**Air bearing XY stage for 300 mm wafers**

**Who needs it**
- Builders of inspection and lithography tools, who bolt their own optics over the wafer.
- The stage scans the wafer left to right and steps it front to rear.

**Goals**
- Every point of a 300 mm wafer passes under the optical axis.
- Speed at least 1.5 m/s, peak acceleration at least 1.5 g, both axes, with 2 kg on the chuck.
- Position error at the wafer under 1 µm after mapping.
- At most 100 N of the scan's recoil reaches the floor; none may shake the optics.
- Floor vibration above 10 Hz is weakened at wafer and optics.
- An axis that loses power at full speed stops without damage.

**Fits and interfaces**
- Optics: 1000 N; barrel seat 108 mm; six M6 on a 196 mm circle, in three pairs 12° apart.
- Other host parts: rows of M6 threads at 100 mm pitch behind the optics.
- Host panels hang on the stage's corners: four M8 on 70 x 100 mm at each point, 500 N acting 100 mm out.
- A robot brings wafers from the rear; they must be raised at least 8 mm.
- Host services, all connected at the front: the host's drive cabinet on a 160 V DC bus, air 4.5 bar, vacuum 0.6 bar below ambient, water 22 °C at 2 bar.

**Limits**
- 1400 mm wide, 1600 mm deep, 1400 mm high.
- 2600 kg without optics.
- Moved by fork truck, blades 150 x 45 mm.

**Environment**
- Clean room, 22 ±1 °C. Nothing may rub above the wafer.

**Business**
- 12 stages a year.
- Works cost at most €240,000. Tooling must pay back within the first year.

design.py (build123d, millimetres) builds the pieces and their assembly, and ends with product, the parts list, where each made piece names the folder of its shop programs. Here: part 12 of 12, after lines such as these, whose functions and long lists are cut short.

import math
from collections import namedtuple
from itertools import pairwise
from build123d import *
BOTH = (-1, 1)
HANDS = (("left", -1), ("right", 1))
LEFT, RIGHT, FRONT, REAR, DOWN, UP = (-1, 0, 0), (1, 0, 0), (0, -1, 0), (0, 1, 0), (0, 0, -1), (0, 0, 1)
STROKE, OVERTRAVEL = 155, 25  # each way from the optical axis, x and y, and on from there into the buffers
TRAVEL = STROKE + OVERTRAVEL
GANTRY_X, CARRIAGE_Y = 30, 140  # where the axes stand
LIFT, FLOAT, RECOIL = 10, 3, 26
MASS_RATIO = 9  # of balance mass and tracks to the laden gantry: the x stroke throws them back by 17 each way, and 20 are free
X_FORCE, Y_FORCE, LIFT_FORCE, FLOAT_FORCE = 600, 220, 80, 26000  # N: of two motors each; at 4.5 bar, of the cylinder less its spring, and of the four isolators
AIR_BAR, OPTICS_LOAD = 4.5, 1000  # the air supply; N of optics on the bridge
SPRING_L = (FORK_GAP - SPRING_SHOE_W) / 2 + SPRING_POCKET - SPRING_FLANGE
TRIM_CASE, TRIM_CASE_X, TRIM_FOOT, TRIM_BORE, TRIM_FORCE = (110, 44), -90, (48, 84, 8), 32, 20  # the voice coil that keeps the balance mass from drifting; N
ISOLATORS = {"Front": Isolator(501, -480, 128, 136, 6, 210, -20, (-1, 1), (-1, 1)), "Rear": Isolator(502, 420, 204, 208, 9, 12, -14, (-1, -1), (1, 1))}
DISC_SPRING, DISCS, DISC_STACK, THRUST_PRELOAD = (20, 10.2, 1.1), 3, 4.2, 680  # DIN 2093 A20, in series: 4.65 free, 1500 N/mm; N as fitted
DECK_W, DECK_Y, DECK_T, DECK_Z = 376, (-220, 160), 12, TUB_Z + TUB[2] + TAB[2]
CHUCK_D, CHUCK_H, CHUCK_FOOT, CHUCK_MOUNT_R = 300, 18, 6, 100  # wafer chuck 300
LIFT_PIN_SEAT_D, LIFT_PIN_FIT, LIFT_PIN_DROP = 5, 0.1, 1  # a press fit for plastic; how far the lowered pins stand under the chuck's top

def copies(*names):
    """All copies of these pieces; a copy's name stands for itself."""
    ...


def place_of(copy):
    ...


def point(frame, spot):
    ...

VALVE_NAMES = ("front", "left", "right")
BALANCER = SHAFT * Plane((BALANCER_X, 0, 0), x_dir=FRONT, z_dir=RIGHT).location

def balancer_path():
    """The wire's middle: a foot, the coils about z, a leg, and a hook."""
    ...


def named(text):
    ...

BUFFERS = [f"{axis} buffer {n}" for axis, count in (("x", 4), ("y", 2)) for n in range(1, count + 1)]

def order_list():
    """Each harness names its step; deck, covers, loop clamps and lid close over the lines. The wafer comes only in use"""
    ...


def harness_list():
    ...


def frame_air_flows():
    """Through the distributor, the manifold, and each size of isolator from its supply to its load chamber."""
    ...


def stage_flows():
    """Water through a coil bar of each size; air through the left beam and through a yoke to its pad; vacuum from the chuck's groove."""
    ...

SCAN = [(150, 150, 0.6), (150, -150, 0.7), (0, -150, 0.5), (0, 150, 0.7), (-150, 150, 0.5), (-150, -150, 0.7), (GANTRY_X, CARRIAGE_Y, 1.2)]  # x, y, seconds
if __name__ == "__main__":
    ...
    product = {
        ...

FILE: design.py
        "stops": [
            {"joint": "float", "at": -FLOAT, "between": ["Base-1", "Rest cap-1"]},
            {"joint": "float", "at": FLOAT, "between": ["Front piston-1", "Front clamp ring-1"]},
            {"joint": "recoil", "at": RECOIL, "between": ["Guide pin-1", "Fork end-1"]},
            {"joint": "recoil", "at": -RECOIL, "between": ["Guide pin-2", "Fork end-2"]},
            # The drives stay within STROKE. Beyond it the buffers stop an axis that coasts at full speed: 200 J of 240 in x, 50 J of 120 in y.
            *({"joint": "x axis", "at": s * TRAVEL - GANTRY_X, "between": [f"Beam {hand}-1", f"Buffer rod-{2 + s}"]} for hand, s in HANDS),
            *({"joint": "y axis", "at": s * TRAVEL - CARRIAGE_Y, "between": ["Carriage-1", rod]} for s, rod in zip(BOTH, copies("Buffer rod")[4:])),
            *({"joint": name, "at": at, "between": pair} for name, *pair in zip(BUFFERS, copies("Buffer rod"), copies("Buffer")) for at in (0, OVERTRAVEL)),
            *({"joint": "wafer lift", "at": at, "between": ["Lift cylinder rod-1", "Lift cylinder-1"]} for at in (0, LIFT)),
        ],
        "followers": [
            *({"joint": f"{where} valve", "between": [feeler, "Base-1"], "toward": 1} for where, feeler in zip(VALVE_NAMES, copies("Valve feeler"))),
            *({"joint": name, "between": pair, "toward": -1} for name, *pair in zip(BUFFERS, copies("Buffer rod"), (c for c in named("Beam left, Beam right, Carriage") for _ in BOTH))),
        ],
        "bends": [
            *(pair for end in ISOLATORS for name in ("piston", "piston plate") for pair in zip(copies(f"{end} membrane"), copies(f"{end} {name}"))),
            *([stop, "Spring pin-1"] for stop in copies("Bump stop")),
        ],
        "springs": [
            *({"copy": c, "from": ["balance mass", place_of(c).position], "to": ["frame", point(place_of(c), (0, 0, SPRING_L))]} for c in copies("Centring spring")),
            {"copy": "Balancer spring-1", "from": ["frame", point(BALANCER, balancer_path() @ 0)], "to": ["rocker", point(BALANCER, balancer_path() @ 1)]},
        ],
        "drives": [  # "by" names one of an axis's two motors, and one of the four isolators
            {"joint": "x axis", "by": ["X magnet row-1", "X coil fin-1"], "rated": X_FORCE, "peak": 3 * X_FORCE, "speed": 2000, "brake": False},
            {"joint": "y axis", "by": ["Y magnet row-1", "Y coil fin-1"], "rated": Y_FORCE, "peak": 3 * Y_FORCE, "speed": 2000, "brake": False},
            {"joint": "recoil", "by": ["Trim motor-1", "Trim motor rod-1"], "rated": TRIM_FORCE, "peak": 3 * TRIM_FORCE, "speed": 250, "brake": False},
            {"joint": "wafer lift", "by": ["Lift cylinder-1", "Lift cylinder rod-1"], "rated": LIFT_FORCE, "peak": LIFT_FORCE, "speed": 20, "brake": False},
            {"joint": "float", "by": ["Front isolator body-1", "Front piston-1"], "rated": FLOAT_FORCE, "peak": FLOAT_FORCE, "speed": 2, "brake": False},
        ],
        "tools": [{"on": "Chuck-1", "at": [GANTRY_X, CARRIAGE_Y, DECK_Z + DECK_T + CHUCK_H], "payload_kg": 2}],
        # Supplies, all from the host's cabinet to the service panel. Its stop button, its air pressure switch and the thermistors make the drives brake, and then cut them
        # (stop category 1); without power its relays short the windings, which brakes the axes too.
        # Inlets 1, 3: front and rear x motor, 160 V bus, 7 A each, by duct and loop. Sockets 5, 7: x read heads, 5 V 0.2 A, by duct and loop.
        # Inlets 2, 4: y motors, 160 V bus, 4 A each, by the linkage. Socket 6: y read head and the lift's sensors, 5 V 0.2 A, by the linkage.
        # Each motor's cable has three phases (x: two pins each, y: one), an earth core, and the pair of its thermistor, which trips the drive at 70 C.
        # The host fuses each x drive at 10 A and each y drive at 6 A, each laser at 1 A, the trim motor at 1.6 A, and each 5 V feed at 0.5 A.
        # Socket 8: laser heads, 24 V 1.3 A, and their two serial pairs with the measured positions; Hall boards, 5 V 0.05 A; trim motor, 24 V 1 A.
        # Earth: the host's protective conductor ends on the earth bar, which bonds frame, duct, bulkhead, balance plate, x tracks and, by the loop, the left y track;
        # the motors' earth cores bond end beams and carriage, a strap bonds the right y track to the rear end beam, and each y track bonds its beam through the bare seat and threads.
        # Couplings: water with an inhibitor for aluminium, 2 bar, 3 l/min, to and from the x coils (loop) and the y coils (linkage).
        # Unions: air at 4.5 bar and vacuum; ten by the loop to the gantry's pads, four by the linkage to the carriage's pads, chuck and lift, two for frame and granite.
        "harnesses": harness_list(),
        "order": order_list(),
        "show": [
            {"move": {"wafer lift": LIFT, "wafer": LIFT - LIFT_PIN_DROP, "float": -FLOAT}, "seconds": 0.5},
            {"move": {"wafer lift": 0, "wafer": 0, "float": 0}, "seconds": 0.5},
            *({"move": {"x axis": x - GANTRY_X, "y axis": y - CARRIAGE_Y, "recoil": (GANTRY_X - x) / MASS_RATIO, "float": 0}, "seconds": seconds} for x, y, seconds in SCAN),
        ],
        "spec": {
            "grams": 2300000,
            "size": [1256, 1405, 1263],
            "work": [
                {"drive": "x axis", "by": "motor", "out": "x axis", "travel": 2 * TRAVEL, "rated": X_FORCE},
                {"drive": "y axis", "by": "motor", "out": "y axis", "travel": 2 * TRAVEL, "rated": Y_FORCE},
                {"drive": "wafer lift", "by": "fluid", "out": "wafer lift", "travel": LIFT, "rated": LIFT_FORCE},
                {"drive": "float", "by": "fluid", "out": "float", "travel": 2 * FLOAT, "rated": FLOAT_FORCE},
            ],
            "wafer": 300, "bar": AIR_BAR, "volts": 160, "watts": 600, "range_c": [21, 23],
            "loads": [
                {"on": "Optics mount-1", "newtons": OPTICS_LOAD, "way": DOWN},
                {"on": "Thrust plate-1", "newtons": THRUST_PRELOAD + 3 * X_FORCE / 4, "way": LEFT},
                *({"in": f"{end} isolator body-1", "bar": AIR_BAR} for end in ISOLATORS),
            ],
            "flows": frame_air_flows() + stage_flows(),
            "mates": [["Chuck-1", "wafer chuck 300"]],
        },
    }
